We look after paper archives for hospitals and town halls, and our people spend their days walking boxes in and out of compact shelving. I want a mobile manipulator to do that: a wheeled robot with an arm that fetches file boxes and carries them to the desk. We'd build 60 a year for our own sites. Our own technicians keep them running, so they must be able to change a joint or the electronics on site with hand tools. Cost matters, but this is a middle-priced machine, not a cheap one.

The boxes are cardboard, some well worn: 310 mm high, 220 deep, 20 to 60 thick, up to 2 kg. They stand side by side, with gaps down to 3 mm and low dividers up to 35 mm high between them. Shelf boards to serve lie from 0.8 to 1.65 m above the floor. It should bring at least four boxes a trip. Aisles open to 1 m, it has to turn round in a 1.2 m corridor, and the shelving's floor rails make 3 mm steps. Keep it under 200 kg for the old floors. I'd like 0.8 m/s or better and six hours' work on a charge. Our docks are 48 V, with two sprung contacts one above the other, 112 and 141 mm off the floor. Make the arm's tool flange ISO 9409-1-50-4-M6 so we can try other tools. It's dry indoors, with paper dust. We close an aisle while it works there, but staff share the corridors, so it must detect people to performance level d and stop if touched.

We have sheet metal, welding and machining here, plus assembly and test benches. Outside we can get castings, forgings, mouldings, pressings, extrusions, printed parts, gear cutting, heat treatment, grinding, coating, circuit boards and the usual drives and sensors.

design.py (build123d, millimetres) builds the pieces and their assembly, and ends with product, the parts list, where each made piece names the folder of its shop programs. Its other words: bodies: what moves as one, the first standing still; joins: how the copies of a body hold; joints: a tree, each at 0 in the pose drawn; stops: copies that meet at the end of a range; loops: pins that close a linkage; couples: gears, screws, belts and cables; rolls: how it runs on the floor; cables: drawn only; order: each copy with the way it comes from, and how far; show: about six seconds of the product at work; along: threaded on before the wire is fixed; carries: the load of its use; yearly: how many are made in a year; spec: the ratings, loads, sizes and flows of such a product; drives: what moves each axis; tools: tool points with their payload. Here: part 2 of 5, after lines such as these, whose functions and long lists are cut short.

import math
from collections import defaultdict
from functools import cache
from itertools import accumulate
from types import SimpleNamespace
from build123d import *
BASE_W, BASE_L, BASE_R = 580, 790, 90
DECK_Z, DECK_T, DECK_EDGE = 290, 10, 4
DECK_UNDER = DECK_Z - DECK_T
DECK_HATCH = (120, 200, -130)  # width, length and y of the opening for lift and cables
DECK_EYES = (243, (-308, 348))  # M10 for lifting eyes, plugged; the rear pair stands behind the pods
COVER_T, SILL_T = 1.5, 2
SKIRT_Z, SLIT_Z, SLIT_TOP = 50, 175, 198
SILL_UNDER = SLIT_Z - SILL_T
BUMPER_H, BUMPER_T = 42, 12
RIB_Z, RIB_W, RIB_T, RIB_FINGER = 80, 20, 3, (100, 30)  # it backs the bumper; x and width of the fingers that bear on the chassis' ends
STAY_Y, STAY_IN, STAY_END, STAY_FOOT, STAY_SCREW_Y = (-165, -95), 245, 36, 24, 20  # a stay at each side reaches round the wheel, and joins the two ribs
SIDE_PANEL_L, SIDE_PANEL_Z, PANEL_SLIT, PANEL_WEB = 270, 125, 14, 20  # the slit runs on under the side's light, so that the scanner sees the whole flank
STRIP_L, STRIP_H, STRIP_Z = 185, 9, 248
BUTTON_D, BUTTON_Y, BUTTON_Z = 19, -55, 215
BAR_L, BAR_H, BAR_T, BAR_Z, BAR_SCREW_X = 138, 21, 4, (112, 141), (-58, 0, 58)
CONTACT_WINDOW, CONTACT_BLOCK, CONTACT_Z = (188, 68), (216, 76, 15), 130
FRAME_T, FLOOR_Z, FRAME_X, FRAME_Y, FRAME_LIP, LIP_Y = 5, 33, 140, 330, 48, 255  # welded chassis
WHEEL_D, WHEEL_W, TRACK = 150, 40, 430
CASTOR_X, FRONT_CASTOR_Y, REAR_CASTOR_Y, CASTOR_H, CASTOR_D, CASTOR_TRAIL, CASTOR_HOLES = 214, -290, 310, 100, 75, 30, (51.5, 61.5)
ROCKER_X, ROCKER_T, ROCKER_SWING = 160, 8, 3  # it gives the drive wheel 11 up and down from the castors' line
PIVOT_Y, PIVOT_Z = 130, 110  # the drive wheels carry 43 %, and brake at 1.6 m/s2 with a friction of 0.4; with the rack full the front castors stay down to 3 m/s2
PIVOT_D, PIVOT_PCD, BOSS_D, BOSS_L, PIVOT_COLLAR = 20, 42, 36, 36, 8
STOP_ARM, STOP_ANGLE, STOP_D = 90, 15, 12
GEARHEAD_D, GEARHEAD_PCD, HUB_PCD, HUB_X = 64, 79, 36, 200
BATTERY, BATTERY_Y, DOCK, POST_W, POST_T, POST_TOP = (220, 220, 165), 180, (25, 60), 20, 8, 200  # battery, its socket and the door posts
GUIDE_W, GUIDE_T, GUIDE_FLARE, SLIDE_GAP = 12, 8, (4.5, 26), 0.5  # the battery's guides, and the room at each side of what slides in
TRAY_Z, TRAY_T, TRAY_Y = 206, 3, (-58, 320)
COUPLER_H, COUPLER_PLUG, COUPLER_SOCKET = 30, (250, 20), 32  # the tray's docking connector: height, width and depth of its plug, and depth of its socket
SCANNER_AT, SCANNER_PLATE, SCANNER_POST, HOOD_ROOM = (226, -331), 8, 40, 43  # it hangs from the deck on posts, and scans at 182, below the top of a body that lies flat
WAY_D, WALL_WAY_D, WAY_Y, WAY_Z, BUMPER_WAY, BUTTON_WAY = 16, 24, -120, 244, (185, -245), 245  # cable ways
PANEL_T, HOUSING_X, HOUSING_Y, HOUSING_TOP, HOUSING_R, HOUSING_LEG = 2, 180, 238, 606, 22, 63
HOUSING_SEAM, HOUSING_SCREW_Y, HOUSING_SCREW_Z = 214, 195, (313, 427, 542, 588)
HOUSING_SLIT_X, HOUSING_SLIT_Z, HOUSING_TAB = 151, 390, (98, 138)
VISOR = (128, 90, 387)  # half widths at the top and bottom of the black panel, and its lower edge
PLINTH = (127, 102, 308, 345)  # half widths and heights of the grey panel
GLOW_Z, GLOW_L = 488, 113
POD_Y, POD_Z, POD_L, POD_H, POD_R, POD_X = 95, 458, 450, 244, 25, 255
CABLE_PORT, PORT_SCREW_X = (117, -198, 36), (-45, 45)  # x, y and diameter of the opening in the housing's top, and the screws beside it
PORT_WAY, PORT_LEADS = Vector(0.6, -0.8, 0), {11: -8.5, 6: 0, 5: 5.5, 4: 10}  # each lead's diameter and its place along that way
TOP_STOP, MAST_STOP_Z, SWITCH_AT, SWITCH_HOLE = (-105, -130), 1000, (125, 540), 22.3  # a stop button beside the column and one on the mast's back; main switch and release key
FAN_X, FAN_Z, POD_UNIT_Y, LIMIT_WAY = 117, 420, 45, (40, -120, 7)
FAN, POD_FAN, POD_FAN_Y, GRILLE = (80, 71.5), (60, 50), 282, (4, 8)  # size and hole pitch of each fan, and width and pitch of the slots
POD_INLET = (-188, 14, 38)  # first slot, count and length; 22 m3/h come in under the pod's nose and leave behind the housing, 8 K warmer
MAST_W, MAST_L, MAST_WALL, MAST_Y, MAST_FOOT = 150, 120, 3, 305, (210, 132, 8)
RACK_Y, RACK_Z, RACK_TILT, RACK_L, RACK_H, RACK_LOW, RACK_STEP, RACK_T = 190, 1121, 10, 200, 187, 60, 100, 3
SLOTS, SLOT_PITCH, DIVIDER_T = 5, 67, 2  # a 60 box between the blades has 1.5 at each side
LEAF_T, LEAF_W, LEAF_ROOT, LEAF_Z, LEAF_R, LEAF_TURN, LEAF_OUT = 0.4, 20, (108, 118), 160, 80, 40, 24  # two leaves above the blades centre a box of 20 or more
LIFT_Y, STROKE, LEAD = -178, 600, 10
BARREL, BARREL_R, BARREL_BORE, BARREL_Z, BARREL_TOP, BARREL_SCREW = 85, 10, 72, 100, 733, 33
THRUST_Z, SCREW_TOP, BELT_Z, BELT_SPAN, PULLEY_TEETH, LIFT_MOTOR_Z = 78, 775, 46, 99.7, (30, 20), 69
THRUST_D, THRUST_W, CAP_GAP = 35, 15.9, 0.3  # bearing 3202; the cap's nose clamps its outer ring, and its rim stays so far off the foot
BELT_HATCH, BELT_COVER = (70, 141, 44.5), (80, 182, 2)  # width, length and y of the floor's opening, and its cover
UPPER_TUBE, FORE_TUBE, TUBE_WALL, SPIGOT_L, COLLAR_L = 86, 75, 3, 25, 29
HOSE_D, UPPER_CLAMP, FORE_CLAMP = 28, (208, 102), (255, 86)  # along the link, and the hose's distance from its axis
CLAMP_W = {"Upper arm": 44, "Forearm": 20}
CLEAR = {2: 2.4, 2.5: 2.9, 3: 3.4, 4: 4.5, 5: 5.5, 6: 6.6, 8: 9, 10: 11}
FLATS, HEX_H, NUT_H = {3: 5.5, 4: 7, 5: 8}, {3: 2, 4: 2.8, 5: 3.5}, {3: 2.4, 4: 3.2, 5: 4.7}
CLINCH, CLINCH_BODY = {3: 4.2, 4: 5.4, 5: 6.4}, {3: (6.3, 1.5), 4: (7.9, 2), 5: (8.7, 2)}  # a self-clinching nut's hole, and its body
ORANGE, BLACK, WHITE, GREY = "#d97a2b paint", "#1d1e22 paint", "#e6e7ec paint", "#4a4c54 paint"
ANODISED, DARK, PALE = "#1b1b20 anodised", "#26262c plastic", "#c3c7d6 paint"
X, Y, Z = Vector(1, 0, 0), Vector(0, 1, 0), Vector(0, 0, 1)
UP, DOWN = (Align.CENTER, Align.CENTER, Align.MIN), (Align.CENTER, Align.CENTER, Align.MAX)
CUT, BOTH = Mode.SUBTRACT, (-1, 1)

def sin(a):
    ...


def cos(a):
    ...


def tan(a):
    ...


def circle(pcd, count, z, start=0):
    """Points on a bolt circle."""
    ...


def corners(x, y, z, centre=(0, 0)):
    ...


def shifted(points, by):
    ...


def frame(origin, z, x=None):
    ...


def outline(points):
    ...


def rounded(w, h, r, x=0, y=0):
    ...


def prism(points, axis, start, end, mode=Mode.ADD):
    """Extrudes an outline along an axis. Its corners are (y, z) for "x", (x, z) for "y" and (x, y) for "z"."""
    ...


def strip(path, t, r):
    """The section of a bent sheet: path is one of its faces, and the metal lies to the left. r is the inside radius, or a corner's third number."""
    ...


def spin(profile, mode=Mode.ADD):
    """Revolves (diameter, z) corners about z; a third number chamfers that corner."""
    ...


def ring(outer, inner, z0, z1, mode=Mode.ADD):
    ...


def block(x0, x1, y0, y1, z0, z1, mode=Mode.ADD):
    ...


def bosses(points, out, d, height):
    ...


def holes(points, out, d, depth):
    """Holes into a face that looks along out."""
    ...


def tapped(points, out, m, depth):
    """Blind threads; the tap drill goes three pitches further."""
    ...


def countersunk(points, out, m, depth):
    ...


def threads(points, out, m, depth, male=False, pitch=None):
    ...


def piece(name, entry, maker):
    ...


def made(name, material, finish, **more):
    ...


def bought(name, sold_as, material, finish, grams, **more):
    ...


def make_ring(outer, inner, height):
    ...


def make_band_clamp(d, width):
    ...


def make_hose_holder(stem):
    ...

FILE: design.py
for link, d, (_, reach) in (("Upper arm", UPPER_TUBE, UPPER_CLAMP), ("Forearm", FORE_TUBE, FORE_CLAMP)):
    bought(link + " clamp", f"bolted band clamp {d} x {CLAMP_W[link]} with M6 boss", "stainless steel 304", "stainless steel", 45 + 2.5 * CLAMP_W[link], threads=threads([(d / 2 + 16, 0, 0)], X, 6, 10))(lambda d=d, width=CLAMP_W[link]: make_band_clamp(d, width))
    bought(link + " hose holder", f"conduit holder {HOSE_D}, M6 stud, {reach - d / 2 - 16:g} high", "PA6", "black plastic", 18, threads=threads([(0, 0, 0)], Z, 6, 8, male=True))(lambda stem=reach - d / 2 - 16: make_hose_holder(stem))


# ---------------------------------------------------------------- base: chassis and running gear
STEEL, SHEET, ALLOY = "mild steel S235", "steel DC01", "aluminium 6061-T6"
WALL_IN, AXLE_Z, SHELF_TOP = FRAME_X - FRAME_T, WHEEL_D / 2, CASTOR_H + ROCKER_T
TRAY_X = WALL_IN - SLIDE_GAP
DECK_SCREWS = [(i * (FRAME_X + 25), y) for i in BOTH for y in (-195, -65, 65, 195)]
SILL_SCREWS = [(x, -FRAME_Y - 28) for x in (-105, 0, 105)]
WALL_WAY, SILL_WAYS = (WAY_Y, WAY_Z), [(*BUMPER_WAY, SLIT_Z)]
LIFT_FEET = [(i * 50, LIFT_Y + y) for i in BOTH for y in (-42, 42, 100)]
BATTERY_FRONT = BATTERY_Y - BATTERY[1] / 2
BATTERY_FEET, DOCK_SCREWS = [(i * 35, BATTERY_Y + BATTERY[1] / 2 + 12) for i in BOTH], [(i * 80, BATTERY_FRONT - DOCK[0] / 2) for i in BOTH]
DOOR_SCREWS = [(i * (WALL_IN - POST_W / 2), z) for i in BOTH for z in (60, 150)]
BELT_COVER_SCREWS = [(x, y) for x, y, _ in corners(25, BELT_HATCH[1] / 2 + 10, 0, (0, LIFT_Y + BELT_HATCH[2]))]
TRAY_SCREWS = [(y, TRAY_Z + 18) for y in (TRAY_Y[0] + 45, TRAY_Y[1] - 25)]
SOCKET_FRONT, PLUG_Y, COUPLER_TOP = TRAY_Y[0] - COUPLER_SOCKET, TRAY_Y[0] + COUPLER_PLUG[1] / 2, TRAY_Z + COUPLER_H
SOCKET_SCREWS, PLUG_SCREWS = [(y, TRAY_Z + 18) for y in (SOCKET_FRONT + 8, TRAY_Y[0] - 8)], [(i * 100, PLUG_Y) for i in BOTH]
COUPLER_PINS = [(i * 112, TRAY_Z + COUPLER_H / 2) for i in BOTH]
STAY_Z, STAY_FEET = RIB_Z + RIB_T + FRAME_T / 2, [(y, STAY_FOOT) for y in (STAY_Y[0] + 10, STAY_Y[1] - 10)]
PIVOT_SCREWS = [(PIVOT_Y + x, PIVOT_Z + y) for x, y, _ in circle(PIVOT_PCD, 4, 0, 45)]
ROCKER_STOP = (PIVOT_Y + STOP_ARM * cos(STOP_ANGLE), PIVOT_Z + STOP_ARM * sin(STOP_ANGLE))
GEARHEAD_SCREWS, CONTACT_WAY_D, MAST_HOLE_D = circle(GEARHEAD_PCD, 4, 0, 45), 55, 40


def level(points, z):
    return [(x, y, z) for x, y in points]


def across(points, x):
    return [(x, y, z) for y, z in points]


def upright(points, y):
    return [(x, y, z) for x, z in points]


@made("Chassis floor", STEEL, BLACK)
def make_chassis_floor():
    with BuildPart() as p:
        prism(rounded(2 * FRAME_X, 2 * FRAME_Y, 2), "z", FLOOR_Z - FRAME_T, FLOOR_Z)
        holes(level(LIFT_FEET, FLOOR_Z), Z, CLEAR[8], FRAME_T)
        holes(level(BATTERY_FEET + BELT_COVER_SCREWS, FLOOR_Z), Z, 5, FRAME_T)
        holes(level(DOCK_SCREWS, FLOOR_Z), Z, CLEAR[5], FRAME_T)
        prism(rounded(*BELT_HATCH[:2], 10, 0, LIFT_Y + BELT_HATCH[2]), "z", FLOOR_Z - FRAME_T, FLOOR_Z, CUT)  # the lift's belt is changed through here
    return p.part


@made("Belt cover", SHEET, BLACK)
def make_belt_cover():
    under = FLOOR_Z - FRAME_T
    with BuildPart() as p:
        prism(rounded(*BELT_COVER[:2], 8, 0, LIFT_Y + BELT_HATCH[2]), "z", under - BELT_COVER[2], under)
        holes(level(BELT_COVER_SCREWS, under), Z, CLEAR[5], BELT_COVER[2])
    return p.part


def make_chassis_side(side):
    with BuildPart() as p:
        prism(strip([(FRAME_X, FLOOR_Z), (FRAME_X, DECK_UNDER - FRAME_T), (FRAME_X + FRAME_LIP, DECK_UNDER - FRAME_T)], FRAME_T, 6), "y", -FRAME_Y, FRAME_Y)
        prism(rounded(96, 180, 15, 0, FLOOR_Z), "x", WALL_IN, FRAME_X, CUT)  # the wheel motor swings in here
        for j in BOTH:
            block(WALL_IN, FRAME_X + FRAME_LIP, j * LIP_Y, j * FRAME_Y, DECK_UNDER - 18, DECK_UNDER, CUT)  # room for a scanner
        holes([(FRAME_X, PIVOT_Y, PIVOT_Z)], X, PIVOT_D + 0.2, FRAME_T)
        holes(across(PIVOT_SCREWS + [ROCKER_STOP], FRAME_X), X, CLEAR[6], FRAME_T)
        holes(across(TRAY_SCREWS + SOCKET_SCREWS, FRAME_X), X, CLEAR[5], FRAME_T)
        holes([(FRAME_X, y, STAY_Z + side * z) for y, z in STAY_FEET], X, 6, FRAME_T)  # the left stay is turned over
        holes(level(DECK_SCREWS[4:], DECK_UNDER), Z, 5, FRAME_T)
        holes(across([WALL_WAY], FRAME_X), X, WALL_WAY_D, FRAME_T)  # leads run outside the wall, clear of the tray, and come in here
        if side < 0:
            mirror(about=Plane.YZ, mode=Mode.REPLACE)
    return p.part


made("Chassis side right", STEEL, BLACK)(lambda: make_chassis_side(1))
made("Chassis side left", STEEL, BLACK)(lambda: make_chassis_side(-1))


def make_chassis_end(door):
    half = WALL_IN - SLIDE_GAP * door
    with BuildPart() as p:
        prism(strip([(FRAME_T - FRAME_Y, FLOOR_Z + SLIDE_GAP * door), (FRAME_T - FRAME_Y, SILL_UNDER), (-FRAME_Y - FRAME_LIP, SILL_UNDER)], FRAME_T, 6), "x", -half, half)
        holes(level(SILL_SCREWS, SILL_UNDER), Z, 5, FRAME_T)
        if door:
            holes(upright(DOOR_SCREWS, -FRAME_Y), -Y, CLEAR[6], FRAME_T)
        else:
            holes([(0, -FRAME_Y, CONTACT_Z)], -Y, CONTACT_WAY_D, FRAME_T)
    return p.part


made("Chassis end", STEEL, BLACK)(lambda: make_chassis_end(False))
made("Battery door", STEEL, BLACK)(lambda: make_chassis_end(True))


@made("Door post", STEEL, BLACK)
def make_door_post():
    with BuildPart() as p:
        block(-POST_W / 2, POST_W / 2, -POST_T, 0, FLOOR_Z, POST_TOP)
        holes([(0, 0, z) for _, z in DOOR_SCREWS[:2]], Y, 6, POST_T)
    return p.part


@made("Battery guide", STEEL, BLACK)
def make_battery_guide():
    (flare, length), end = GUIDE_FLARE, FRAME_Y - FRAME_T - POST_T - 1
    with BuildPart() as p:
        prism([(0, BATTERY_FRONT + 5, 2), (GUIDE_W, BATTERY_FRONT + 5, 2), (GUIDE_W, end, 2), (flare, end, 2), (0, end - length, 20)], "z", -GUIDE_T / 2, GUIDE_T / 2)
    return p.part


def castor_points(z):
    return corners(CASTOR_HOLES[0] / 2, CASTOR_HOLES[1] / 2, z)


def make_shelf(inner):
    with BuildPart() as p:
        prism([(inner - CASTOR_X, -40), (40, -40, 8), (40, 40, 8), (inner - CASTOR_X, 40)], "z", 0, ROCKER_T)
        holes(castor_points(0), -Z, 6, ROCKER_T)
    return p.part


made("Castor shelf", STEEL, BLACK)(lambda: make_shelf(FRAME_X))
made("Rocker shelf", STEEL, BLACK)(lambda: make_shelf(ROCKER_X - 8))


@made("Castor gusset", STEEL, BLACK)
def make_castor_gusset():
    with BuildPart() as p:
        prism([(FRAME_X - CASTOR_X, ROCKER_T), (30, ROCKER_T), (30, ROCKER_T + 12), (FRAME_X - CASTOR_X + 12, 60), (FRAME_X - CASTOR_X, 60)], "y", -ROCKER_T / 2, ROCKER_T / 2)
    return p.part


@made("Rocker web", STEEL, BLACK)
def make_rocker_web():
    tail, knee, top = REAR_CASTOR_Y + 38, ROCKER_STOP[0] + 15, ROCKER_STOP[1] + 28
    with BuildPart() as p:
        prism([(-50, AXLE_Z - 48, 25), (50, AXLE_Z - 48, 25), (knee, SHELF_TOP, 40), (tail, SHELF_TOP), (tail, SHELF_TOP + 22, 8), (knee, top, 40), (PIVOT_Y, PIVOT_Z + 40, 40), (-50, AXLE_Z + 42, 25)], "x", 0, ROCKER_T)
        holes([(0, 0, AXLE_Z)], -X, GEARHEAD_D + 0.3, ROCKER_T)
        holes([(0, x, AXLE_Z + y) for x, y, _ in GEARHEAD_SCREWS], -X, CLEAR[5], ROCKER_T)
        holes([(0, PIVOT_Y, PIVOT_Z)], -X, BOSS_D + 0.2, ROCKER_T)
        holes(across([ROCKER_STOP], 0), -X, round(STOP_D + 2 * STOP_ARM * sin(ROCKER_SWING) + 0.05, 1), ROCKER_T)  # its rim is the stop
    return p.part


@made("Rocker boss", STEEL, BLACK)
def make_rocker_boss():
    with BuildPart() as p:
        spin([(PIVOT_D + 3, 0, 0.5), (BOSS_D, 0, 0.5), (BOSS_D, BOSS_L, 0.5), (PIVOT_D + 3, BOSS_L, 0.5)])  # H7; a hand reamer goes through once more after welding
    return p.part


@made("Rocker pin", "steel C45", "blackened steel")
def make_rocker_pin():
    end = PIVOT_COLLAR + BOSS_L + 0.2
    with BuildPart() as p:
        spin([(0, -FRAME_T), (PIVOT_D, -FRAME_T, 0.5), (PIVOT_D, 0), (54, 0, 0.5), (54, PIVOT_COLLAR, 0.5), (PIVOT_D - 0.05, PIVOT_COLLAR), (PIVOT_D - 0.05, end, 1), (0, end)])
        holes(circle(PIVOT_PCD, 4, 0, 45), -Z, 6, PIVOT_COLLAR)
        tapped([(0, 0, end)], Z, 8, 16)
    return p.part


@made("Rocker stop", "steel C45", "blackened steel")
def make_rocker_stop():
    with BuildPart() as p:
        spin([(0, 0), (18, 0, 0.5), (18, 16, 0.5), (STOP_D, 16), (STOP_D, ROCKER_X + ROCKER_T + 3 - FRAME_X, 1), (0, ROCKER_X + ROCKER_T + 3 - FRAME_X)])
        tapped([(0, 0, 0)], -Z, 6, 11)
    return p.part


bought("Rocker bush", "wrapped bush 20 x 23 x 15", "steel, PTFE lined", "bronze", 11)(lambda: make_ring(PIVOT_D + 3, PIVOT_D, 15))
bought("Rocker washer", "large washer 8.4 x 30 x 3", "steel", "zinc steel", 15)(lambda: make_ring(30, 8.4, 3))
GEARMOTOR, HUB_Z = "servo gearmotor 48 V 400 W with brake and encoder, planetary gearbox 20 to 1, flange output", HUB_X - ROCKER_X


@bought("Wheel motor", GEARMOTOR, "aluminium, steel", "black paint", 3000, threads=threads(GEARHEAD_SCREWS, Z, 5, 7))
def make_wheel_motor():
    with BuildPart() as p:
        spin([(0, -35), (GEARHEAD_D, -35), (GEARHEAD_D, -7), (90, -7), (90, 0), (GEARHEAD_D, 0), (GEARHEAD_D, 30, 1), (46.2, 30), (46.2, 15), (0, 15)])
        prism(rounded(60, 60, 6), "z", -152, -35)
        block(-10, 10, 30, 42, -140, -110)  # plugs
        holes(GEARHEAD_SCREWS, Z, 5, 7)
    return p.part


@bought("Wheel motor output", GEARMOTOR, "steel", "bright steel", 350, threads=threads(circle(HUB_PCD, 6, HUB_Z), Z, 6, 12))
def make_wheel_motor_output():
    with BuildPart() as p:
        spin([(0, 15.1), (46, 15.1), (46, HUB_Z), (19.96, HUB_Z), (19.96, HUB_Z + 4, 0.5), (0, HUB_Z + 4)])
        holes(circle(HUB_PCD, 6, HUB_Z), Z, 6, 12)
    return p.part


@bought("Drive wheel", "drive wheel 150 x 40, polyurethane on aluminium, 6 holes on 36", "polyurethane", "#b5472b rubber", 1150)
def make_drive_wheel():
    a, b = TRACK / 2 - WHEEL_W / 2 - ROCKER_X, TRACK / 2 + WHEEL_W / 2 - ROCKER_X
    with BuildPart() as p:
        spin([(20, HUB_Z), (110, HUB_Z), (110, a), (WHEEL_D, a, 3), (WHEEL_D, b, 3), (110, b), (104, HUB_Z + 10), (20, HUB_Z + 10)])
        holes(circle(HUB_PCD, 6, HUB_Z + 10), Z, CLEAR[6], 10)
    return p.part


CASTOR, CASTOR_AXLE = "apparatus castor, swivelling, wheel 75 x 25, 100 high, plate fitting, 80 kg", (0, -CASTOR_TRAIL, CASTOR_D / 2 - CASTOR_H)


@bought("Castor plate", CASTOR, "zinc steel", "zinc steel", 153)
def make_castor_plate():
    with BuildPart() as p:
        prism(rounded(67, 77, 6), "z", -2.5, 0)
        ring(50, 0, -9, -2.5)
        ring(10, 0, -15, -9)
        ring(18, 0, -17, -14.2)  # king pin
        holes(castor_points(0), Z, 7, 2.5)
    return p.part


@bought("Castor fork", CASTOR, "zinc steel", "zinc steel", 194)
def make_castor_fork():
    _, y, z = CASTOR_AXLE
    with BuildPart() as p:
        ring(50, 0, -14.1, -9.1)
        for i in BOTH:
            prism([(-16, -14), (y - 14, z - 10, 8), (y + 8, z - 10, 8), (16, -14)], "x", i * 17.25 - 1.25, i * 17.25 + 1.25)
        bosses([(-18, y, z)], X, 8, 36)
        holes([(0, 0, -9)], Z, 10.2, 6)
    return p.part


@bought("Castor wheel", CASTOR, "polyurethane", "grey", 87)
def make_castor_wheel():
    with BuildPart() as p:
        spin([(8.1, -15.8), (20, -15.8), (20, -12.5), (CASTOR_D, -12.5, 3), (CASTOR_D, 12.5, 3), (20, 12.5), (20, 15.8), (8.1, 15.8)])
    return p.part


# ---------------------------------------------------------------- base: supply and controls
def ears(length, z):
    return [(0, j * (length / 2 + 6), z) for j in BOTH]


def make_unit(w, length, h, fins):
    """A cased electronic unit with two mounting ears and a row of plugs."""
    with BuildPart() as p:
        prism(rounded(w, length, 3), "z", 0, h - 6)
        prism(rounded(min(w, 40), length + 22, 3), "z", 0, 2)
        holes(ears(length, 2), Z, CLEAR[4], 2)
        block(-w / 2 + 4, w / 2 - 4, -length / 2 + 2, -length / 2 + 12, h - 6, h)
        for k in range(fins):
            x = (k - (fins - 1) / 2) * (w - 10) / fins
            block(x - 1, x + 1, -length / 2 + 16, length / 2 - 3, h - 6, h)
    return p.part


UNITS = {  # size, fins, grams, finish, what it is sold as
    "Servo drive": ((75, 96, 32), 7, 350, "black paint", "servo drive 48 V, 15 A, 45 A peak, CANopen, safe torque off, brake and encoder outputs"),
    "Navigation computer": ((150, 110, 36), 14, 900, "aluminium", "fanless computer 24 V 40 W with CAN and Ethernet"),
    "Safety controller": ((70, 110, 36), 0, 300, "yellow plastic", "safety controller 24 V, 24 inputs, 8 outputs, with speed monitor for two encoders"),
    "Converter": ((100, 60, 30), 9, 350, "aluminium", "DC converter 48 V to 24 V 15 A"),
    "Contactor": ((50, 60, 38), 0, 300, "black plastic", "DC contactor 48 V 100 A, 24 V coil, mirror contact"),
    "Fuse block": ((32, 60, 34), 0, 120, "black plastic", "fuse block 58 V with an 80 A main fuse, branch fuses of 10 and 3 A and the return's bar"),
    "Drive fuses": ((32, 60, 34), 0, 110, "black plastic", "fuse block 58 V 100 A with return bar, three 20 A fuses and one of 30 A"),
    "Control fuses": ((32, 60, 34), 0, 120, "black plastic", "electronic fuse block 24 V with return bar, five current-limiting channels: 6, 4, 4, 1 and 1 A"),
    "Inertial sensor": ((26, 60, 22), 0, 50, "red paint", "inertial sensor 24 V, CAN"),
    "Arm controller": ((280, 195, 190), 20, 7500, "grey paint", "arm controller 48 V, limited to 25 A, 50 A peak, with brake chopper, safety inputs and a 48 V 2.5 A input for brake release"),
    "Vision computer": ((150, 190, 50), 14, 1300, "aluminium", "vision computer 24 V 60 W with tag reader port and a fused fan output"),
    "Radio and switch": ((150, 190, 40), 0, 700, "grey paint", "wireless client with 8-port Ethernet switch, 24 V 12 W"),
    "Gripper drive": ((50, 60, 18), 5, 60, "black paint", "servo drive for two motors, 24 V 2 A, CAN, with brake outputs")}
for name, (size, fins, grams, finish, sold_as) in UNITS.items():
    bought(name, sold_as, "aluminium, electronics", finish, grams)(lambda size=size, fins=fins: make_unit(*size, fins))
ON_TRAY = [*[("Servo drive", x, 27) for x in (-82, 0, 82)], ("Navigation computer", -49, 160), ("Inertial sensor", 41, 160), ("Safety controller", 91, 160),
           ("Converter", -77, 274), ("Control fuses", -9, 274), ("Fuse block", 25, 274), ("Contactor", 68, 274), ("Drive fuses", 111, 274)]
CONTROLLER_Y, DOCK_TERMINAL_X, DOCK_PINS = 92, (74, 96), [(i * 80, FLOOR_Z + DOCK[1] / 2) for i in BOTH]


@bought("Battery", "lithium battery 48 V 30 Ah, slide-in, with bow handle, management board, protection and thermistor", "steel case, cells", "#2b4a8a paint", 14000)
def make_battery():
    rear = BATTERY_Y + BATTERY[1] / 2
    with BuildPart() as p:
        prism(rounded(*BATTERY[:2], 6, 0, BATTERY_Y), "z", FLOOR_Z, FLOOR_Z + BATTERY[2])
        prism(rounded(100, 48, 6, 0, rear), "z", FLOOR_Z, FLOOR_Z + 3)
        holes(level(BATTERY_FEET, FLOOR_Z), -Z, CLEAR[5], 3)
        prism(strip([(60, rear), (60, rear + 32), (-60, rear + 32), (-60, rear)], 6, 6), "z", FLOOR_Z + 72, FLOOR_Z + 92)  # handle
        holes(upright(DOCK_PINS, BATTERY_FRONT), -Y, 10.4, 17)
        prism(rounded(61, 21, 5, 0, DOCK_PINS[0][1]), "y", BATTERY_FRONT, BATTERY_FRONT + 11, CUT)  # its plug, for the load and the charger
    return p.part


@bought("Battery socket", "drawer connector 58 V 100 A on its bracket, floating, with pointed guide pins", "PA6, steel", "black plastic", 280, threads=threads(level(DOCK_SCREWS, FLOOR_Z), -Z, 5, 10))
def make_battery_socket():
    with BuildPart() as p:
        prism(rounded(BATTERY[0], DOCK[0], 3, 0, BATTERY_FRONT - DOCK[0] / 2), "z", FLOOR_Z, FLOOR_Z + DOCK[1])
        prism(rounded(60, 20, 5, 0, DOCK_PINS[0][1]), "y", BATTERY_FRONT, BATTERY_FRONT + 10)
        bosses(upright(DOCK_PINS, BATTERY_FRONT), Y, 10, 11)
        with Locations(*[frame(p, Y) for p in upright(DOCK_PINS, BATTERY_FRONT + 11)]):
            Cone(5, 2.5, 5, align=UP)
        holes(level(DOCK_SCREWS, FLOOR_Z), -Z, 5, 10)
    return p.part


COUPLER = "modular docking connector, floating, with guide pins: 100 A, motor, signal and Ethernet inserts"


@bought("Tray socket", COUPLER, "PA6, zinc frame", "grey plastic", 420, threads=[t for i in BOTH for t in threads(across(SOCKET_SCREWS, i * WALL_IN), X * i, 5, 9)])
def make_tray_socket():
    with BuildPart() as p:
        prism(rounded(2 * WALL_IN, COUPLER_SOCKET, 1, 0, SOCKET_FRONT + COUPLER_SOCKET / 2), "z", TRAY_Z, COUPLER_TOP)
        prism(rounded(201, 21, 4, 0, COUPLER_PINS[0][1]), "y", TRAY_Y[0] - 11, TRAY_Y[0], CUT)
        holes(upright(COUPLER_PINS, TRAY_Y[0]), Y, 8.4, 18)
        for i in BOTH:
            holes(across(SOCKET_SCREWS, i * WALL_IN), X * i, 5, 9)
    return p.part


@bought("Tray plug", COUPLER, "PA6, zinc frame", "grey plastic", 330, threads=threads(level(PLUG_SCREWS, TRAY_Z), -Z, 5, 9))
def make_tray_plug():
    with BuildPart() as p:
        prism(rounded(*COUPLER_PLUG, 1, 0, PLUG_Y), "z", TRAY_Z, COUPLER_TOP)
        prism(rounded(200, 20, 4, 0, COUPLER_PINS[0][1]), "y", TRAY_Y[0] - 10, TRAY_Y[0])
        bosses(upright(COUPLER_PINS, TRAY_Y[0]), -Y, 8, 12)
        with Locations(*[frame(p, -Y) for p in upright(COUPLER_PINS, TRAY_Y[0] - 12)]):
            Cone(4, 1.5, 5, align=UP)
        holes(level(PLUG_SCREWS, TRAY_Z), -Z, 5, 9)
    return p.part


@made("Electronics tray", "aluminium 5052-H32", "aluminium")
def make_electronics_tray():
    with BuildPart() as p:
        under = TRAY_Z - TRAY_T
        prism(strip([(-TRAY_X, TRAY_Z + 30), (-TRAY_X, under), (TRAY_X, under), (TRAY_X, TRAY_Z + 30)], TRAY_T, 4), "y", *TRAY_Y)
        holes(across(TRAY_SCREWS, WALL_IN), X, CLINCH[5], 2 * WALL_IN)
        holes(level(PLUG_SCREWS, TRAY_Z), Z, CLEAR[5], TRAY_T)
        prism(rounded(70, 36, 5, 0, TRAY_Y[0]), "z", under, TRAY_Z, CUT)  # room for the lift's motor
        for name, x, y in ON_TRAY:
            holes(shifted(ears(UNITS[name][0][1], TRAY_Z), (x, y, 0)), Z, CLINCH[4], TRAY_T)
    return p.part


# ---------------------------------------------------------------- base: deck and covers
HALF_W, HALF_L = BASE_W / 2, BASE_L / 2
BAND_TABS = [(i * 150, 15 - HALF_L) for i in BOTH] + [(i * (HALF_W - 15), y) for i in BOTH for y in (-230, -50)]
PANEL_SCREW_Y, PANEL_SCREW_Z = SIDE_PANEL_L / 2 - 14, (140, 260)
HOUSING_FEET = [(i * sum(HOUSING_TAB) / 2, 17 - HOUSING_Y) for i in BOTH]
CLAMP_SCREWS, MAST_SCREWS = corners(68, 36, DECK_Z, (0, LIFT_Y)), corners(90, 48, DECK_Z, (0, MAST_Y))
SCANNER, EYES = frame((*SCANNER_AT, DECK_UNDER), -Z, X - Y), [(i * DECK_EYES[0], y) for i in BOTH for y in DECK_EYES[1]]
SCANNER_EARS, SCANNER_SCREWS = [(x, j * y) for x, y in ((-60, 35), (-16, 57)) for j in BOTH], [(x, j * y) for x, y in ((-35, 30), (20, 24)) for j in BOTH]
CONTACT_SCREWS = [(i * (CONTACT_WINDOW[0] / 2 + 7.5), CONTACT_Z) for i in BOTH]
BAR_SCREWS = [(x, z) for z in BAR_Z for x in BAR_SCREW_X]
RIB_SCREWS = [(i * (HALF_W - COVER_T - RIB_W / 2 - 1), -STAY_SCREW_Y) for i in BOTH]


def both_ends(points):
    return points + [(-x, -y) for x, y in points]


@made("Deck", ALLOY, ANODISED)
def make_deck():
    with BuildPart() as p:
        prism(rounded(BASE_W, BASE_L, BASE_R), "z", DECK_UNDER, DECK_Z)
        chamfer(p.faces().sort_by(Axis.Z)[-1].edges(), DECK_EDGE)
        prism(rounded(*DECK_HATCH[:2], 10, 0, DECK_HATCH[2]), "z", DECK_UNDER, DECK_Z, CUT)
        holes([(0, MAST_Y, DECK_Z)], Z, MAST_HOLE_D, DECK_T)
        countersunk(level(DECK_SCREWS, DECK_Z), Z, 5, DECK_T)
        holes(level(EYES, DECK_Z), Z, 10, DECK_T)
        holes(CLAMP_SCREWS + MAST_SCREWS, Z, 8, DECK_T)
        holes(level(both_ends(HOUSING_FEET), DECK_Z), Z, 5, DECK_T)
        holes(shifted(ears(UNITS["Arm controller"][0][1], DECK_Z), (0, CONTROLLER_Y, 0)), Z, 4, DECK_T)
        tapped(level(both_ends(BAND_TABS + [tuple((SCANNER * Pos(*p)).position)[:2] for p in SCANNER_EARS]), DECK_UNDER), -Z, 3, 6)
    return p.part


def make_deck_plug():
    with BuildPart() as p:
        spin([(0, 5.5), (7, 5.5), (15.9, 2.2), (17.5, 0.8), (17.5, 0), (10, 0), (10, -10, 0.6), (0, -10)])
        prism([q[:2] for q in circle(6 / cos(30), 6, 0)], "z", 2, 5.5, CUT)
    return p.part


piece("Deck plug", {"bought": "ISO7380 M10x10", "finish": "zinc steel"}, make_deck_plug)


def cover_path(out=0):
    return [(-HALF_W - out, -0.25), (-HALF_W - out, -HALF_L - out), (HALF_W + out, -HALF_L - out), (HALF_W + out, -0.25)]


def make_skirt(contacts):
    with BuildPart() as p:
        prism(strip(cover_path(), COVER_T, BASE_R - COVER_T), "z", SKIRT_Z, SILL_UNDER)
        holes([(HALF_W, -PANEL_SCREW_Y, PANEL_SCREW_Z[0])], X, CLINCH[3], BASE_W)
        holes([(BUMPER_WAY[0], -HALF_L, SKIRT_Z + BUMPER_H / 2)], -Y, 7, COVER_T)
        if contacts:
            prism(rounded(*CONTACT_WINDOW, 3, 0, CONTACT_Z), "y", -HALF_L, COVER_T - HALF_L, CUT)
            holes(upright(CONTACT_SCREWS, -HALF_L), -Y, CLEAR[4], COVER_T)
    return p.part


made("Front skirt", SHEET, BLACK)(lambda: make_skirt(True))
made("Rear skirt", SHEET, BLACK)(lambda: make_skirt(False))


@made("Skirt rib", STEEL, BLACK)
def make_skirt_rib():
    (x, w), front = RIB_FINGER, COVER_T - HALF_L
    with BuildPart() as p:  # the castors swing under it
        prism(strip(cover_path(-COVER_T), RIB_W, BASE_R - COVER_T - RIB_W), "z", RIB_Z, RIB_Z + RIB_T)
        for i in BOTH:
            prism([(i * x - w, front + RIB_W), (i * x + w, front + RIB_W), (i * x + w / 2, -FRAME_Y - SLIDE_GAP, 3), (i * x - w / 2, -FRAME_Y - SLIDE_GAP, 3)], "z", RIB_Z, RIB_Z + RIB_T)
        holes(level(RIB_SCREWS, RIB_Z), -Z, CLEAR[5], RIB_T)
    return p.part


@made("Skirt stay", STEEL, BLACK)
def make_skirt_stay():
    (front, rear), edge, root, t = STAY_Y, HALF_W - COVER_T - SLIDE_GAP, FRAME_X + 25, FRAME_T / 2
    with BuildPart() as p:  # it comes off with the skirts, to let the wheel out
        prism(strip([(FRAME_X, STAY_FOOT + 10), (FRAME_X, -t), (root, -t)], FRAME_T, 6), "y", front, rear)
        prism([(root, front), (STAY_IN, front, 20), (edge, rear, 20), (edge, STAY_END, 8), (STAY_IN + 18, STAY_END, 8), (STAY_IN, rear, 15), (root, rear)], "z", -t, t)
        holes(across(STAY_FEET, FRAME_X), -X, CLEAR[6], FRAME_T)
        holes([(RIB_SCREWS[1][0], j * STAY_SCREW_Y, t) for j in BOTH], Z, 5, FRAME_T)
    return p.part


@made("Sill", SHEET, BLACK)
def make_sill():
    w, length, x, (u, v), r = HALF_W - 0.5, HALF_L - 0.5, FRAME_X + 1, SCANNER_AT, HOOD_ROOM
    lane = [(u + r, -0.25), (u + r, v - r, r), (u - r, v - r, r - 5), (u - r, -FRAME_Y - 3, 2)]  # the skirt slides off past the scanner's hood
    with BuildPart() as p:
        prism([(-w, -0.25), (-w, -length, BASE_R - 0.5), (w, -length, BASE_R - 0.5), (w, -0.25), *lane, (-x, -FRAME_Y - 3, 2), (-x, -0.25)], "z", SILL_UNDER, SLIT_Z)
        holes(level(SILL_SCREWS, SLIT_Z), Z, CLEAR[5], SILL_T)
    return p.part

@made("Sill plate", SHEET, BLACK)
def make_sill_plate():
    (u, v), r = SCANNER_AT, HOOD_ROOM
    with BuildPart() as p:  # it fills the sill's lane, and keeps fingers from the wheel
        prism([(FRAME_X, -0.25), (FRAME_X, -FRAME_Y), (u - r, -FRAME_Y, 2), (u - r, v + r, r - 5), (u + r - SLIDE_GAP, v + r, 2), (u + r - SLIDE_GAP, -0.25)], "z", SILL_UNDER, SLIT_Z)
        holes(SILL_WAYS, Z, WAY_D, SILL_T)
    return p.part


def tab(wall, top, start, end, axis, t, deep):
    """A tab folded inward from the edge of a wall, with its reliefs. wall is the wall's outer face and top the edge, both signed by their side."""
    (w, i), (z, j) = wall, top
    path = [(w, z - j * (2 * t + 1.5)), (w, z), (w - i * deep, z)]
    prism(rounded(4 * t, 2 * (2 * t + 1), 0, w, z), axis, start - t, end + t, CUT)
    prism(strip(path[::i * j], t, t), axis, start, end)


@made("Upper band", SHEET, BLACK)
def make_upper_band():
    with BuildPart() as p:
        prism(strip(cover_path(), COVER_T, BASE_R - COVER_T), "z", SLIT_TOP, DECK_UNDER)
        for x, y in BAND_TABS[:2]:
            tab((-HALF_L, -1), (DECK_UNDER, 1), x - 12, x + 12, "x", COVER_T, 22)
        for x, y in BAND_TABS[2:]:
            tab((math.copysign(HALF_W, x), 1 if x > 0 else -1), (DECK_UNDER, 1), y - 12, y + 12, "y", COVER_T, 21)
        holes(level(BAND_TABS, DECK_UNDER), Z, CLEAR[3], COVER_T)
        holes([(HALF_W, -PANEL_SCREW_Y, PANEL_SCREW_Z[1])], X, CLINCH[3], BASE_W)
        prism(rounded(STRIP_L + 0.6, STRIP_H + 0.6, 4, 0, STRIP_Z), "y", -HALF_L, COVER_T - HALF_L, CUT)
        prism(rounded(STRIP_L + 14, 2 * (STRIP_Z + STRIP_H - SLIT_TOP), 3, 0, SLIT_TOP), "x", -HALF_W, HALF_W, CUT)  # room for the side lights
    return p.part


PANEL_SCREWS = [(j * PANEL_SCREW_Y, z) for j in BOTH for z in PANEL_SCREW_Z]


@made("Side panel", SHEET, BLACK)
def make_side_panel():
    with BuildPart() as p:
        prism(rounded(SIDE_PANEL_L, DECK_UNDER - SIDE_PANEL_Z, 8, 0, (DECK_UNDER + SIDE_PANEL_Z) / 2), "x", HALF_W, HALF_W + COVER_T)
        prism(rounded(STRIP_L + 0.6, STRIP_H + 0.6, 4, 0, STRIP_Z), "x", HALF_W, HALF_W + COVER_T, CUT)
        prism(rounded(SIDE_PANEL_L, PANEL_SLIT, 3, -PANEL_WEB, SLIT_Z + PANEL_SLIT / 2), "x", HALF_W, HALF_W + COVER_T, CUT)
        holes(across(PANEL_SCREWS, HALF_W), -X, CLEAR[3], COVER_T)
        holes([(HALF_W, BUTTON_Y, BUTTON_Z)], -X, BUTTON_D + 0.2, COVER_T)
    return p.part


@bought("Bumper", "safety edge 42 x 12, self-adhesive, formed to shape, with 8k2 end resistor", "rubber EPDM", "black rubber", 520)
def make_bumper():
    with BuildPart() as p:
        prism(strip(cover_path(BUMPER_T), BUMPER_T, BASE_R), "z", SKIRT_Z, SKIRT_Z + BUMPER_H)
        fillet([e for e in p.edges().filter_by(Plane.XY) if e.length > 2 * BUMPER_T and outline(rounded(BASE_W, BASE_L, BASE_R)).distance_to(e.center() - Z * e.center().Z) > 2], 9)
    return p.part


@bought("Status light", "LED light bar 24 V 3 W, green, 185 x 9, self-adhesive flange", "PC", "#35f0a0 plastic", 25)
def make_status_light():
    with BuildPart() as p:
        prism(rounded(STRIP_L, STRIP_H, 4), "z", 0, COVER_T + 1.5)
        prism(rounded(STRIP_L + 10, STRIP_H + 6, 2), "z", -5, 0)
    return p.part


PUSH = "panel push button 19, momentary, flush, 24 V ring light"


@bought("Push button", PUSH, "stainless steel 304", "stainless steel", 18, threads=threads([(0, 0, 0)], Z, BUTTON_D, 12, True, 1))
def make_push_button():
    with BuildPart() as p:
        spin([(0, -28), (16, -28), (16, -12), (BUTTON_D, -12), (BUTTON_D, 0), (22, 0), (22, 2, 1), (15, 2), (15, 1.4), (0, 1.4)])
    return p.part


bought("Button nut", "round nut M19 x 1", "brass", "nickel", 3, threads=threads([(0, 0, 3)], Z, BUTTON_D, 3, pitch=1))(lambda: make_ring(24, BUTTON_D, 3))


@bought("Scanner", "safety laser scanner 275 degrees, PL d, 3 m protective field, two safety outputs, Ethernet, 24 V 4 W", "PC, aluminium", "#5a1418 plastic", 670, threads=threads(level(SCANNER_SCREWS, 0), -Z, 5, 10))
def make_scanner():
    with BuildPart() as p:
        prism([(-50, -50, 6), (50, -50, 49), (50, 50, 49), (-50, 50, 6)], "z", 0, 38)
        spin([(0, 38), (86, 38), (74, 80, 2), (0, 80)])
        holes(level(SCANNER_SCREWS, 0), -Z, 5, 10)
    return p.part


@bought("Scanner post", f"hexagon standoff M5 x {SCANNER_POST}, male 8", "steel", "zinc steel", 17, threads=threads([(0, 0, 0)], Z, 5, 8, male=True) + threads([(0, 0, SCANNER_POST)], Z, 5, 10))
def make_scanner_post():
    with BuildPart() as p:
        prism([q[:2] for q in circle(FLATS[5] / cos(30), 6, 0)], "z", 0, SCANNER_POST)
        ring(5, 0, -8, 0)
        holes([(0, 0, SCANNER_POST)], Z, 5, 10)
    return p.part


@made("Scanner plate", ALLOY, "aluminium")
def make_scanner_plate():
    side = [(-67, -65, 6), (-8, -65, 6), (40, -25, 10)]
    eyes = [Plane(SCANNER).to_local_coords(Vector(DECK_EYES[0], -abs(y), DECK_UNDER)) for y in DECK_EYES[1]]
    with BuildPart() as p:
        prism(side + [(x, -y, r) for x, y, r in side[::-1]], "z", 0, SCANNER_PLATE)
        countersunk(level(SCANNER_SCREWS, 0), -Z, 5, SCANNER_PLATE)
        holes(level(SCANNER_EARS, 0), -Z, CLEAR[3], SCANNER_PLATE)
        holes(eyes, -Z, 13, SCANNER_PLATE)  # a lifting eye's shank ends in here, at the front or at the rear
    return p.part


@made("Contact block", "acetal (POM)", "black plastic")
def make_contact_block():
    y = COVER_T - HALF_L
    with BuildPart() as p:
        prism(rounded(*CONTACT_BLOCK[:2], 6, 0, CONTACT_Z), "y", y, y + CONTACT_BLOCK[2])
        holes(upright(CONTACT_SCREWS, y), -Y, 4, CONTACT_BLOCK[2])
        holes(upright([p for p in BAR_SCREWS if p[0]], y), -Y, CLEAR[5], CONTACT_BLOCK[2])
        holes(upright([(0, z) for z in BAR_Z], y), -Y, 10.2, CONTACT_BLOCK[2])
    return p.part


@bought("Ring terminal", "crimp ring terminal M5 for 6 square millimetres", "copper", "tin", 1.3)
def make_ring_terminal():
    with BuildPart() as p:
        ring(9.5, 0, 0, 1)
        block(0, 8, -2.4, 2.4, 0, 1)
        bosses([(7.5, 0, 2.8)], X, 5.6, 6.2)
        holes([(13.7, 0, 2.8)], X, 3.6, 6.2)
        holes([(0, 0, 1)], Z, 5.3, 1)
    return p.part


bought("Contact sleeve", "spacer sleeve 5.3 x 10 x 15", "brass", "nickel", 7)(lambda: make_ring(10, 5.3, CONTACT_BLOCK[2]))
piece("Spring washer M5", {"bought": "DIN137 M5", "finish": "zinc steel"}, lambda: make_ring(10, 5.3, 0.5))


@made("Contact bar", "brass C260", "nickel")
def make_contact_bar():
    with BuildPart() as p:
        prism(rounded(BAR_L, BAR_H, 2), "z", 0, BAR_T)
        countersunk([(x, 0, BAR_T) for x in BAR_SCREW_X], Z, 5, BAR_T)
    return p.part


# ---------------------------------------------------------------- housing
SIDE_X, POD_TOP = HOUSING_X + PANEL_T, POD_H / 2
FRONT_ROW, BACK_ROW = [(-HOUSING_SCREW_Y, z) for z in HOUSING_SCREW_Z], [(HOUSING_SCREW_Y, z) for z in HOUSING_SCREW_Z[::3]]
TOP_ROW, POD_WAY, POD_WAY_D = [(0, HOUSING_SCREW_Z[-1])], (-90, POD_Z + 50), 30
LID_SCREWS, PORT_SCREWS = [(POD_X - 15, j * 120) for j in BOTH], [(CABLE_PORT[0] + x, CABLE_PORT[1]) for x in PORT_SCREW_X]
FAN_SCREWS, POD_FAN_SCREWS = ([(u, z) for u, z, _ in corners(pitch / 2, pitch / 2, 0, at)] for (_, pitch), at in ((FAN, (-FAN_X, FAN_Z)), (POD_FAN, (POD_FAN_Y, POD_Z))))
GLOW_LEAN = math.degrees(math.atan2(VISOR[0] - VISOR[1], HOUSING_TOP - VISOR[2]))
GLOW_X = VISOR[1] + (GLOW_Z - VISOR[2]) * tan(GLOW_LEAN) + 4.5


def grille(size, u, z, axis, start, end):
    """Slots in a circle, before a fan; no finger passes them."""
    (width, pitch), r = GRILLE, size // 2 - 2
    for k in range(-(r // pitch), r // pitch + 1):
        prism(rounded(round(2 * math.sqrt(r ** 2 - (k * pitch) ** 2)), width, width / 2 - 0.1, u, z + k * pitch), axis, start, end, CUT)


def make_housing_end(front):
    with BuildPart() as p:
        leg = HOUSING_LEG - HOUSING_Y
        prism(strip([(-HOUSING_X, leg), (-HOUSING_X, -HOUSING_Y), (HOUSING_X, -HOUSING_Y), (HOUSING_X, leg)], PANEL_T, HOUSING_R - PANEL_T), "z", DECK_Z, HOUSING_TOP - PANEL_T)
        for x, _ in HOUSING_FEET:
            tab((-HOUSING_Y, -1), (DECK_Z, -1), x - 20, x + 20, "x", PANEL_T, 26)
        holes(level(HOUSING_FEET, DECK_Z), -Z, CLEAR[5], PANEL_T)
        holes([(HOUSING_X, -abs(y), z) for y, z in (FRONT_ROW if front else BACK_ROW)], X, CLINCH[4], 2 * HOUSING_X)
        wall = -HOUSING_Y, PANEL_T - HOUSING_Y
        for i in BOTH:
            if front:
                prism(rounded(6, 2 * (HOUSING_SLIT_Z - DECK_Z), 2.9, i * HOUSING_SLIT_X, DECK_Z), "y", *wall, CUT)  # air inlets
                holes([(i * GLOW_X, wall[0], GLOW_Z)], -Y, 4.5, PANEL_T)
            else:
                holes([(i * SWITCH_AT[0], wall[0], SWITCH_AT[1])], -Y, SWITCH_HOLE, PANEL_T)
        if not front:
            holes(upright(FAN_SCREWS, wall[0]), -Y, CLEAR[4], PANEL_T)
            holes([(FAN_X, wall[0], FAN_Z)], -Y, 6, PANEL_T)  # for the radio antenna's lead
            grille(FAN[0], -FAN_X, FAN_Z, "y", *wall)
    return p.part


made("Housing front", SHEET, WHITE)(lambda: make_housing_end(True))
made("Housing back", SHEET, WHITE)(lambda: make_housing_end(False))


@made("Housing side", SHEET, WHITE)
def make_housing_side():
    with BuildPart() as p:
        prism(rounded(2 * HOUSING_SEAM, HOUSING_TOP - DECK_Z, 2, 0, (HOUSING_TOP + DECK_Z) / 2), "x", 0, PANEL_T)
        prism(rounded(POD_L, POD_H, POD_R, POD_Y, POD_Z), "x", 0, PANEL_T)  # the pod's back, which reaches past the housing
        holes(across(FRONT_ROW + BACK_ROW + TOP_ROW, 0), -X, CLEAR[4], PANEL_T)
        holes([(0, POD_UNIT_Y + y, POD_Z) for _, y, _ in ears(UNITS["Vision computer"][0][1], 0)], -X, CLINCH[4], PANEL_T)
        holes([(0, *POD_WAY)], -X, POD_WAY_D, PANEL_T)  # cable way into the pod
        holes(across(POD_FAN_SCREWS, 0), -X, CLEAR[4], PANEL_T)
        grille(POD_FAN[0], POD_FAN_Y, POD_Z, "x", 0, PANEL_T)
    return p.part


@made("Housing top", SHEET, "#2a2b31 paint")
def make_housing_top():
    y, under, low = HOUSING_Y - HOUSING_LEG - 3, HOUSING_TOP - PANEL_T, HOUSING_TOP - 32
    with BuildPart() as p:
        prism(rounded(2 * HOUSING_X, 2 * HOUSING_Y, HOUSING_R), "z", under, HOUSING_TOP)
        for i in BOTH:
            block(i * (HOUSING_X - 5), i * HOUSING_X, -y - PANEL_T, y + PANEL_T, under, HOUSING_TOP, CUT)  # bend reliefs
        prism(strip([(HOUSING_X, low), (HOUSING_X, HOUSING_TOP), (-HOUSING_X, HOUSING_TOP), (-HOUSING_X, low)], PANEL_T, 2), "y", -y, y)
        prism(rounded(BARREL + 2, BARREL + 2, BARREL_R + 1, 0, LIFT_Y), "z", under, HOUSING_TOP, CUT)
        for x, y, d in (CABLE_PORT, LIMIT_WAY, (*TOP_STOP, SWITCH_HOLE), *[(*p, CLEAR[4]) for p in PORT_SCREWS]):
            holes([(x, y, HOUSING_TOP)], Z, d, PANEL_T)
        holes(across(TOP_ROW, HOUSING_X), X, CLINCH[4], 2 * HOUSING_X)
    return p.part


def make_grommet(d, t):
    with BuildPart() as p:
        spin([(d - 4, -t - 2), (d - 1, -t - 2), (d + 1.5, -t), (d, -t), (d, 0), (d + 5, 0), (d + 5, 2, 1), (d - 4, 2)])
    return p.part


def grommet(d, t):
    bought(name := f"Grommet {d}x{t}", f"rubber grommet for a {d} hole in {t} mm sheet", "rubber EPDM", "black rubber", round(0.1 * d + 0.1 * t, 1))(lambda: make_grommet(d, t))
    return name


@bought("Cable entry", f"split cable entry for a {CABLE_PORT[2]} hole, with flange, gripping four leads", "PA6, rubber insert", "black plastic", 40, threads=threads([(x, 0, -PANEL_T) for x in PORT_SCREW_X], Z, 4, 8))
def make_cable_entry():
    d, t = CABLE_PORT[2], PANEL_T
    with BuildPart() as p:
        prism(rounded(2 * PORT_SCREW_X[1] + 16, d + 8, 8), "z", -t - 8, -t)
        spin([(0, -t), (d - 0.5, -t), (d - 0.5, 2, 1), (0, 2)])
        holes([(x, 0, -t) for x in PORT_SCREW_X], Z, 4, 8)
        for size, aside in PORT_LEADS.items():
            holes([PORT_WAY * aside + Z * 2], Z, size - 0.2, t + 10)
    return p.part


@bought("Cable tie", "cable tie 100 x 4.8", "PA6", "black plastic", 1)
def make_cable_tie():
    with BuildPart() as p:  # drawn tight round the four leads
        with BuildSketch() as bundle:
            for size, aside in PORT_LEADS.items():
                with Locations((aside, 0)):
                    Circle(size / 2)
            make_hull()
            offset(amount=1.2)
            add(offset(bundle.sketch, amount=-1.2, mode=Mode.PRIVATE), mode=CUT)
        extrude(amount=2.4, both=True)
        block(12.5, 18, -3.5, 3.5, -3.5, 3.5)
    return p.part


bought("Radio antenna", "flat wireless antenna 50 x 12, self-adhesive, with lead", "ABS", "black plastic", 25)(lambda: make_ring(50, 0, 12))


@made("Front panel", "acrylic", "#15161c plastic")
def make_front_panel():
    top, bottom, z = VISOR
    with BuildPart() as p:
        prism([(-top, HOUSING_TOP), (-bottom, z, 22), (bottom, z, 22), (top, HOUSING_TOP)], "y", -HOUSING_Y - PANEL_T, -HOUSING_Y)
    return p.part


@made("Plinth panel", "acrylic", "#55585f plastic")
def make_plinth_panel():
    bottom, top, z0, z1 = PLINTH
    with BuildPart() as p:
        prism([(-bottom, z0, 1), (bottom, z0, 1), (top, z1, 12), (-top, z1, 12)], "y", -HOUSING_Y - PANEL_T, -HOUSING_Y)
    return p.part


@bought("Work light", "LED light bar 24 V 2 W, blue-white, 113 x 8, self-adhesive", "PC", "#d5d8ff plastic", 8)
def make_work_light():
    with BuildPart() as p:
        prism(rounded(GLOW_L, 8, 3.5), "z", 0, 4)
    return p.part


@made("Pod wall", SHEET, WHITE)
def make_pod_wall():
    y = POD_L / 2
    with BuildPart() as p:
        prism(strip([(0.25, -POD_TOP), (y, -POD_TOP), (y, POD_TOP), (-y, POD_TOP), (-y, -POD_TOP), (-0.25, -POD_TOP)], PANEL_T, POD_R - PANEL_T), "x", SIDE_X, POD_X - 2 * PANEL_T)
        holes(level(LID_SCREWS, POD_TOP), Z, CLINCH[4], POD_H)
        first, count, length = POD_INLET
        for k in range(count):
            prism(rounded(length, GRILLE[0], GRILLE[0] / 2 - 0.1, SIDE_X + 6 + length / 2, first + k * GRILLE[1]), "z", -POD_TOP, PANEL_T - POD_TOP, CUT)
    return p.part


@made("Pod lid", SHEET, GREY)
def make_pod_lid():
    y, z, x = POD_L / 2 - POD_R - 4, POD_TOP + PANEL_T, POD_X - PANEL_T
    with BuildPart() as p:
        prism(rounded(POD_L + 2 * PANEL_T, 2 * z, POD_R + PANEL_T), "x", x, POD_X)
        for j in BOTH:
            block(x, POD_X, -y - PANEL_T, y + PANEL_T, j * (z - 5), j * z, CUT)  # bend reliefs
        prism(strip([(POD_X - 24, -z), (POD_X, -z), (POD_X, z), (POD_X - 24, z)], PANEL_T, 2), "y", -y, y)
        holes(level(LID_SCREWS, z), Z, CLEAR[4], 2 * z)
    return p.part


def make_fan(size, pitch):
    with BuildPart() as p:
        prism(rounded(size, size, 4), "z", 0, 25)
        ring(size - 4, 0.4 * size, 0, 25, CUT)
        with Locations((0, 0, 12.5)), PolarLocations(0.35 * size - 1, 7):
            Box(0.3 * size, 1.2, 22, rotation=(45, 0, 0))
        holes(corners(pitch / 2, pitch / 2, 0), -Z, 4, 10)
    return p.part


for name, (size, pitch) in (("Fan", FAN), ("Pod fan", POD_FAN)):
    bought(name, f"fan {size} x 25, 24 V 2 W, with threaded inserts", "PBT", "black plastic", size, threads=threads(corners(pitch / 2, pitch / 2, 0), -Z, 4, 10))(lambda fan=(size, pitch): make_fan(*fan))


STOP = "emergency stop with mushroom head for a 22.3 hole, two break contacts"


@bought("Stop button", STOP, "PA6", "red plastic", 28, threads=threads([(0, 0, 0)], Z, 22, 14, True, 1.5))
def make_stop_button():
    with BuildPart() as p:
        spin([(0, -14), (22, -14), (22, 0), (29.5, 0), (29.5, 11), (22, 11), (22, 20), (40, 20), (40, 39, 6), (0, 39)])
    return p.part


@bought("Stop contacts", STOP, "PA6", "black plastic", 35, threads=threads([(0, 0, -PANEL_T)], Z, 22, 12, pitch=1.5))
def make_stop_contacts():
    with BuildPart() as p:
        ring(29, 22, -16, -PANEL_T)
        block(-15, 15, -18, 18, -47, -16)
    return p.part


ISOLATOR, RELEASE = "main switch 58 V 100 A for a 22.3 hole, rotary, takes a padlock", "key switch for a 22.3 hole, three positions, spring return, three make contacts 60 V 3 A"


@bought("Main switch", ISOLATOR, "PA6", "red plastic", 45, threads=threads([(0, 0, 0)], Z, 22, 14, True, 1.5))
def make_main_switch():
    with BuildPart() as p:
        spin([(0, -14), (22, -14), (22, 0), (56, 0), (56, 12, 3), (0, 12)])
        prism(rounded(14, 52, 5), "z", 12, 32)
        holes([(7, 16, 22)], X, 8, 14)  # for the padlock
    return p.part


@bought("Main contacts", ISOLATOR, "PA6", "black plastic", 220, threads=threads([(0, 0, -PANEL_T)], Z, 22, 12, pitch=1.5))
def make_main_contacts():
    with BuildPart() as p:
        ring(36, 22, -16, -PANEL_T)
        prism(rounded(54, 54, 5), "z", -64, -16)
    return p.part


@bought("Release key", RELEASE, "zinc", "chrome", 50, threads=threads([(0, 0, 0)], Z, 22, 14, True, 1.5))
def make_release_key():
    with BuildPart() as p:
        spin([(0, -14), (22, -14), (22, 0), (29.5, 0), (29.5, 11, 1), (22, 11), (22, 22, 1), (0, 22)])
        block(-1, 1, -4, 4, 12, 22, CUT)
    return p.part


bought("Release contacts", RELEASE, "PA6", "black plastic", 35, threads=threads([(0, 0, -PANEL_T)], Z, 22, 12, pitch=1.5))(make_stop_contacts)


# ---------------------------------------------------------------- mast and rack
MAST_FRONT, MAST_BACK, MAST_SCREW_X = MAST_Y - MAST_L / 2, MAST_Y + MAST_L / 2, (-42, 0, 42)
RACK_W, DIVIDER_X, TAB_Y, TAB_L = SLOTS * SLOT_PITCH + 2 * RACK_T, [(k - SLOTS / 2) * SLOT_PITCH for k in range(1, SLOTS)], (30, 150), 20
LEAF_RIVETS, RIVET_HOLE = [(sum(LEAF_ROOT) / 2, LEAF_Z + j * LEAF_W / 4) for j in BOTH], 2.1
SLOT_SENSORS, MAST_WAY, MAST_WAY_D = [((k - SLOTS // 2) * SLOT_PITCH, 22) for k in range(SLOTS)], (0, MAST_FRONT, RACK_Z - 62), 20


def rack_under(y):
    return RACK_Z - (y - RACK_Y) * tan(RACK_TILT)


def mast_screws(y):
    return [(x, y, round(rack_under(y)) - 20) for x in MAST_SCREW_X]


@made("Mast foot", ALLOY, PALE)
def make_mast_foot():
    with BuildPart() as p:
        prism(rounded(*MAST_FOOT[:2], 8, 0, MAST_Y), "z", DECK_Z, DECK_Z + MAST_FOOT[2])
        holes(MAST_SCREWS, -Z, CLEAR[8], MAST_FOOT[2])
        holes([(0, MAST_Y, DECK_Z)], -Z, 60, MAST_FOOT[2])
    return p.part


@made("Mast", "aluminium 6063-T6", PALE)
def make_mast():
    with BuildPart() as p:
        prism(rounded(MAST_W, MAST_L, 5, 0, MAST_Y), "z", DECK_Z + MAST_FOOT[2], RACK_Z)
        prism(rounded(MAST_W - 2 * MAST_WALL, MAST_L - 2 * MAST_WALL, 2, 0, MAST_Y), "z", DECK_Z, RACK_Z, CUT)
        split(bisect_by=Plane((0, RACK_Y, RACK_Z), z_dir=(0, sin(RACK_TILT), cos(RACK_TILT))), keep=Keep.BOTTOM)
        holes(mast_screws(MAST_FRONT), -Y, CLEAR[5], MAST_WALL)
        holes(mast_screws(MAST_BACK), Y, CLEAR[5], MAST_WALL)
        holes([MAST_WAY], -Y, MAST_WAY_D, MAST_WALL)  # for the slot sensors' leads
        holes([(0, MAST_BACK, MAST_STOP_Z)], Y, SWITCH_HOLE, MAST_WALL)
    return p.part


@made("Rack bracket", "aluminium 5052-H32", PALE)
def make_rack_bracket():
    a, b = MAST_FRONT + MAST_WALL + SLIDE_GAP, MAST_BACK - MAST_WALL - SLIDE_GAP
    with BuildPart() as p:
        prism(strip([(b, rack_under(b) - 36), (b, rack_under(b)), (a, rack_under(a)), (a, rack_under(a) - 36)], 3, 4), "x", -60, 60)
        holes(mast_screws(MAST_FRONT), -Y, CLINCH[5], 3 * MAST_WALL)
        holes(mast_screws(MAST_BACK), Y, CLINCH[5], 3 * MAST_WALL)
    return p.part


@made("Rack tray", "aluminium 5052-H32", PALE)
def make_rack_tray():
    x, y = RACK_W / 2, RACK_L - 2 * RACK_T - 1
    with BuildPart() as p:
        prism(strip([(-x, RACK_H), (-x, 0), (x, 0), (x, RACK_H)], RACK_T, 3), "y", 0, y)
        prism([(-1, RACK_LOW), (RACK_STEP, RACK_LOW, 6), (RACK_STEP, RACK_H + 1), (-1, RACK_H + 1)], "x", -x, x, CUT)
        prism(strip([(y - 10, 0), (RACK_L, 0), (RACK_L, RACK_H)], RACK_T, 3), "x", 7 - x, x - 7)
        for u in DIVIDER_X:
            for v in TAB_Y:
                prism(rounded(DIVIDER_T + 0.3, TAB_L + 0.3, 0, u, v), "z", 0, RACK_T, CUT)
        holes(across(LEAF_RIVETS, x), X, RIVET_HOLE, RACK_W)
        holes(level(SLOT_SENSORS, 0), -Z, 12.2, RACK_T)
    return p.part


@made("Divider", "aluminium 5052-H32", PALE)
def make_divider():
    back, top = RACK_L - RACK_T, RACK_H - 5
    with BuildPart() as p:
        prism([(4, RACK_T), (back - 5, RACK_T), (back, RACK_T + 5), (back, top, 5), (LEAF_ROOT[0], top, 20), (4, 50, 10)], "x", -DIVIDER_T / 2, DIVIDER_T / 2)
        for y in TAB_Y:  # plug-welded and dressed flush; the back edge is stitched to the tray
            block(-DIVIDER_T / 2, DIVIDER_T / 2, y - TAB_L / 2, y + TAB_L / 2, 0, RACK_T)
        holes(across(LEAF_RIVETS, DIVIDER_T / 2), X, RIVET_HOLE, DIVIDER_T)
    return p.part


@made("Slot leaf", "stainless spring steel 301", "stainless steel", flexible=True)
def make_slot_leaf():
    knee = LEAF_ROOT[1] + LEAF_R * tan(LEAF_TURN / 2)
    crest = Vector(LEAF_OUT, knee + LEAF_OUT / tan(LEAF_TURN))
    tip = crest + Vector(-sin(10), cos(10)) * 3
    with BuildPart() as p:  # a thick box rolls it flat; its tip is turned back, so that the box comes out again
        prism(strip([(tip.X, tip.Y), (crest.X, crest.Y, 3), (0, knee, LEAF_R), (0, LEAF_ROOT[0])], LEAF_T, 3), "z", -LEAF_W / 2, LEAF_W / 2)
        holes([(0, y, z - LEAF_Z) for y, z in LEAF_RIVETS], -X, RIVET_HOLE, LEAF_T)
    return p.part


def make_rivet(grip):
    with BuildPart() as p:
        spin([(0, 1.2), (2.4, 0.8), (3.5, 0), (2, 0), (2, -grip), (3.5, -grip), (2.4, -grip - 0.8), (0, -grip - 1.2)])
    return p.part


def rivet(grip):
    piece(name := f"Rivet 2x{grip:g}", {"bought": f"RIVET 2x{grip:g}", "finish": "aluminium"}, lambda: make_rivet(grip))
    return name


@bought("Slot sensor", "diffuse light sensor, flat, 12 across, 24 V, self-adhesive flange", "PBT", "black plastic", 6)
def make_slot_sensor():
    with BuildPart() as p:
        spin([(0, -6), (20, -6, 1), (20, 0), (12, 0), (12, RACK_T), (0, RACK_T)])
    return p.part


# ---------------------------------------------------------------- lift, about its own axis
BELT_ROOM, THRUST_TOP, CAP_Z, SCREW_END = 74, THRUST_Z + THRUST_W, BARREL_Z - 6, SCREW_TOP + 13
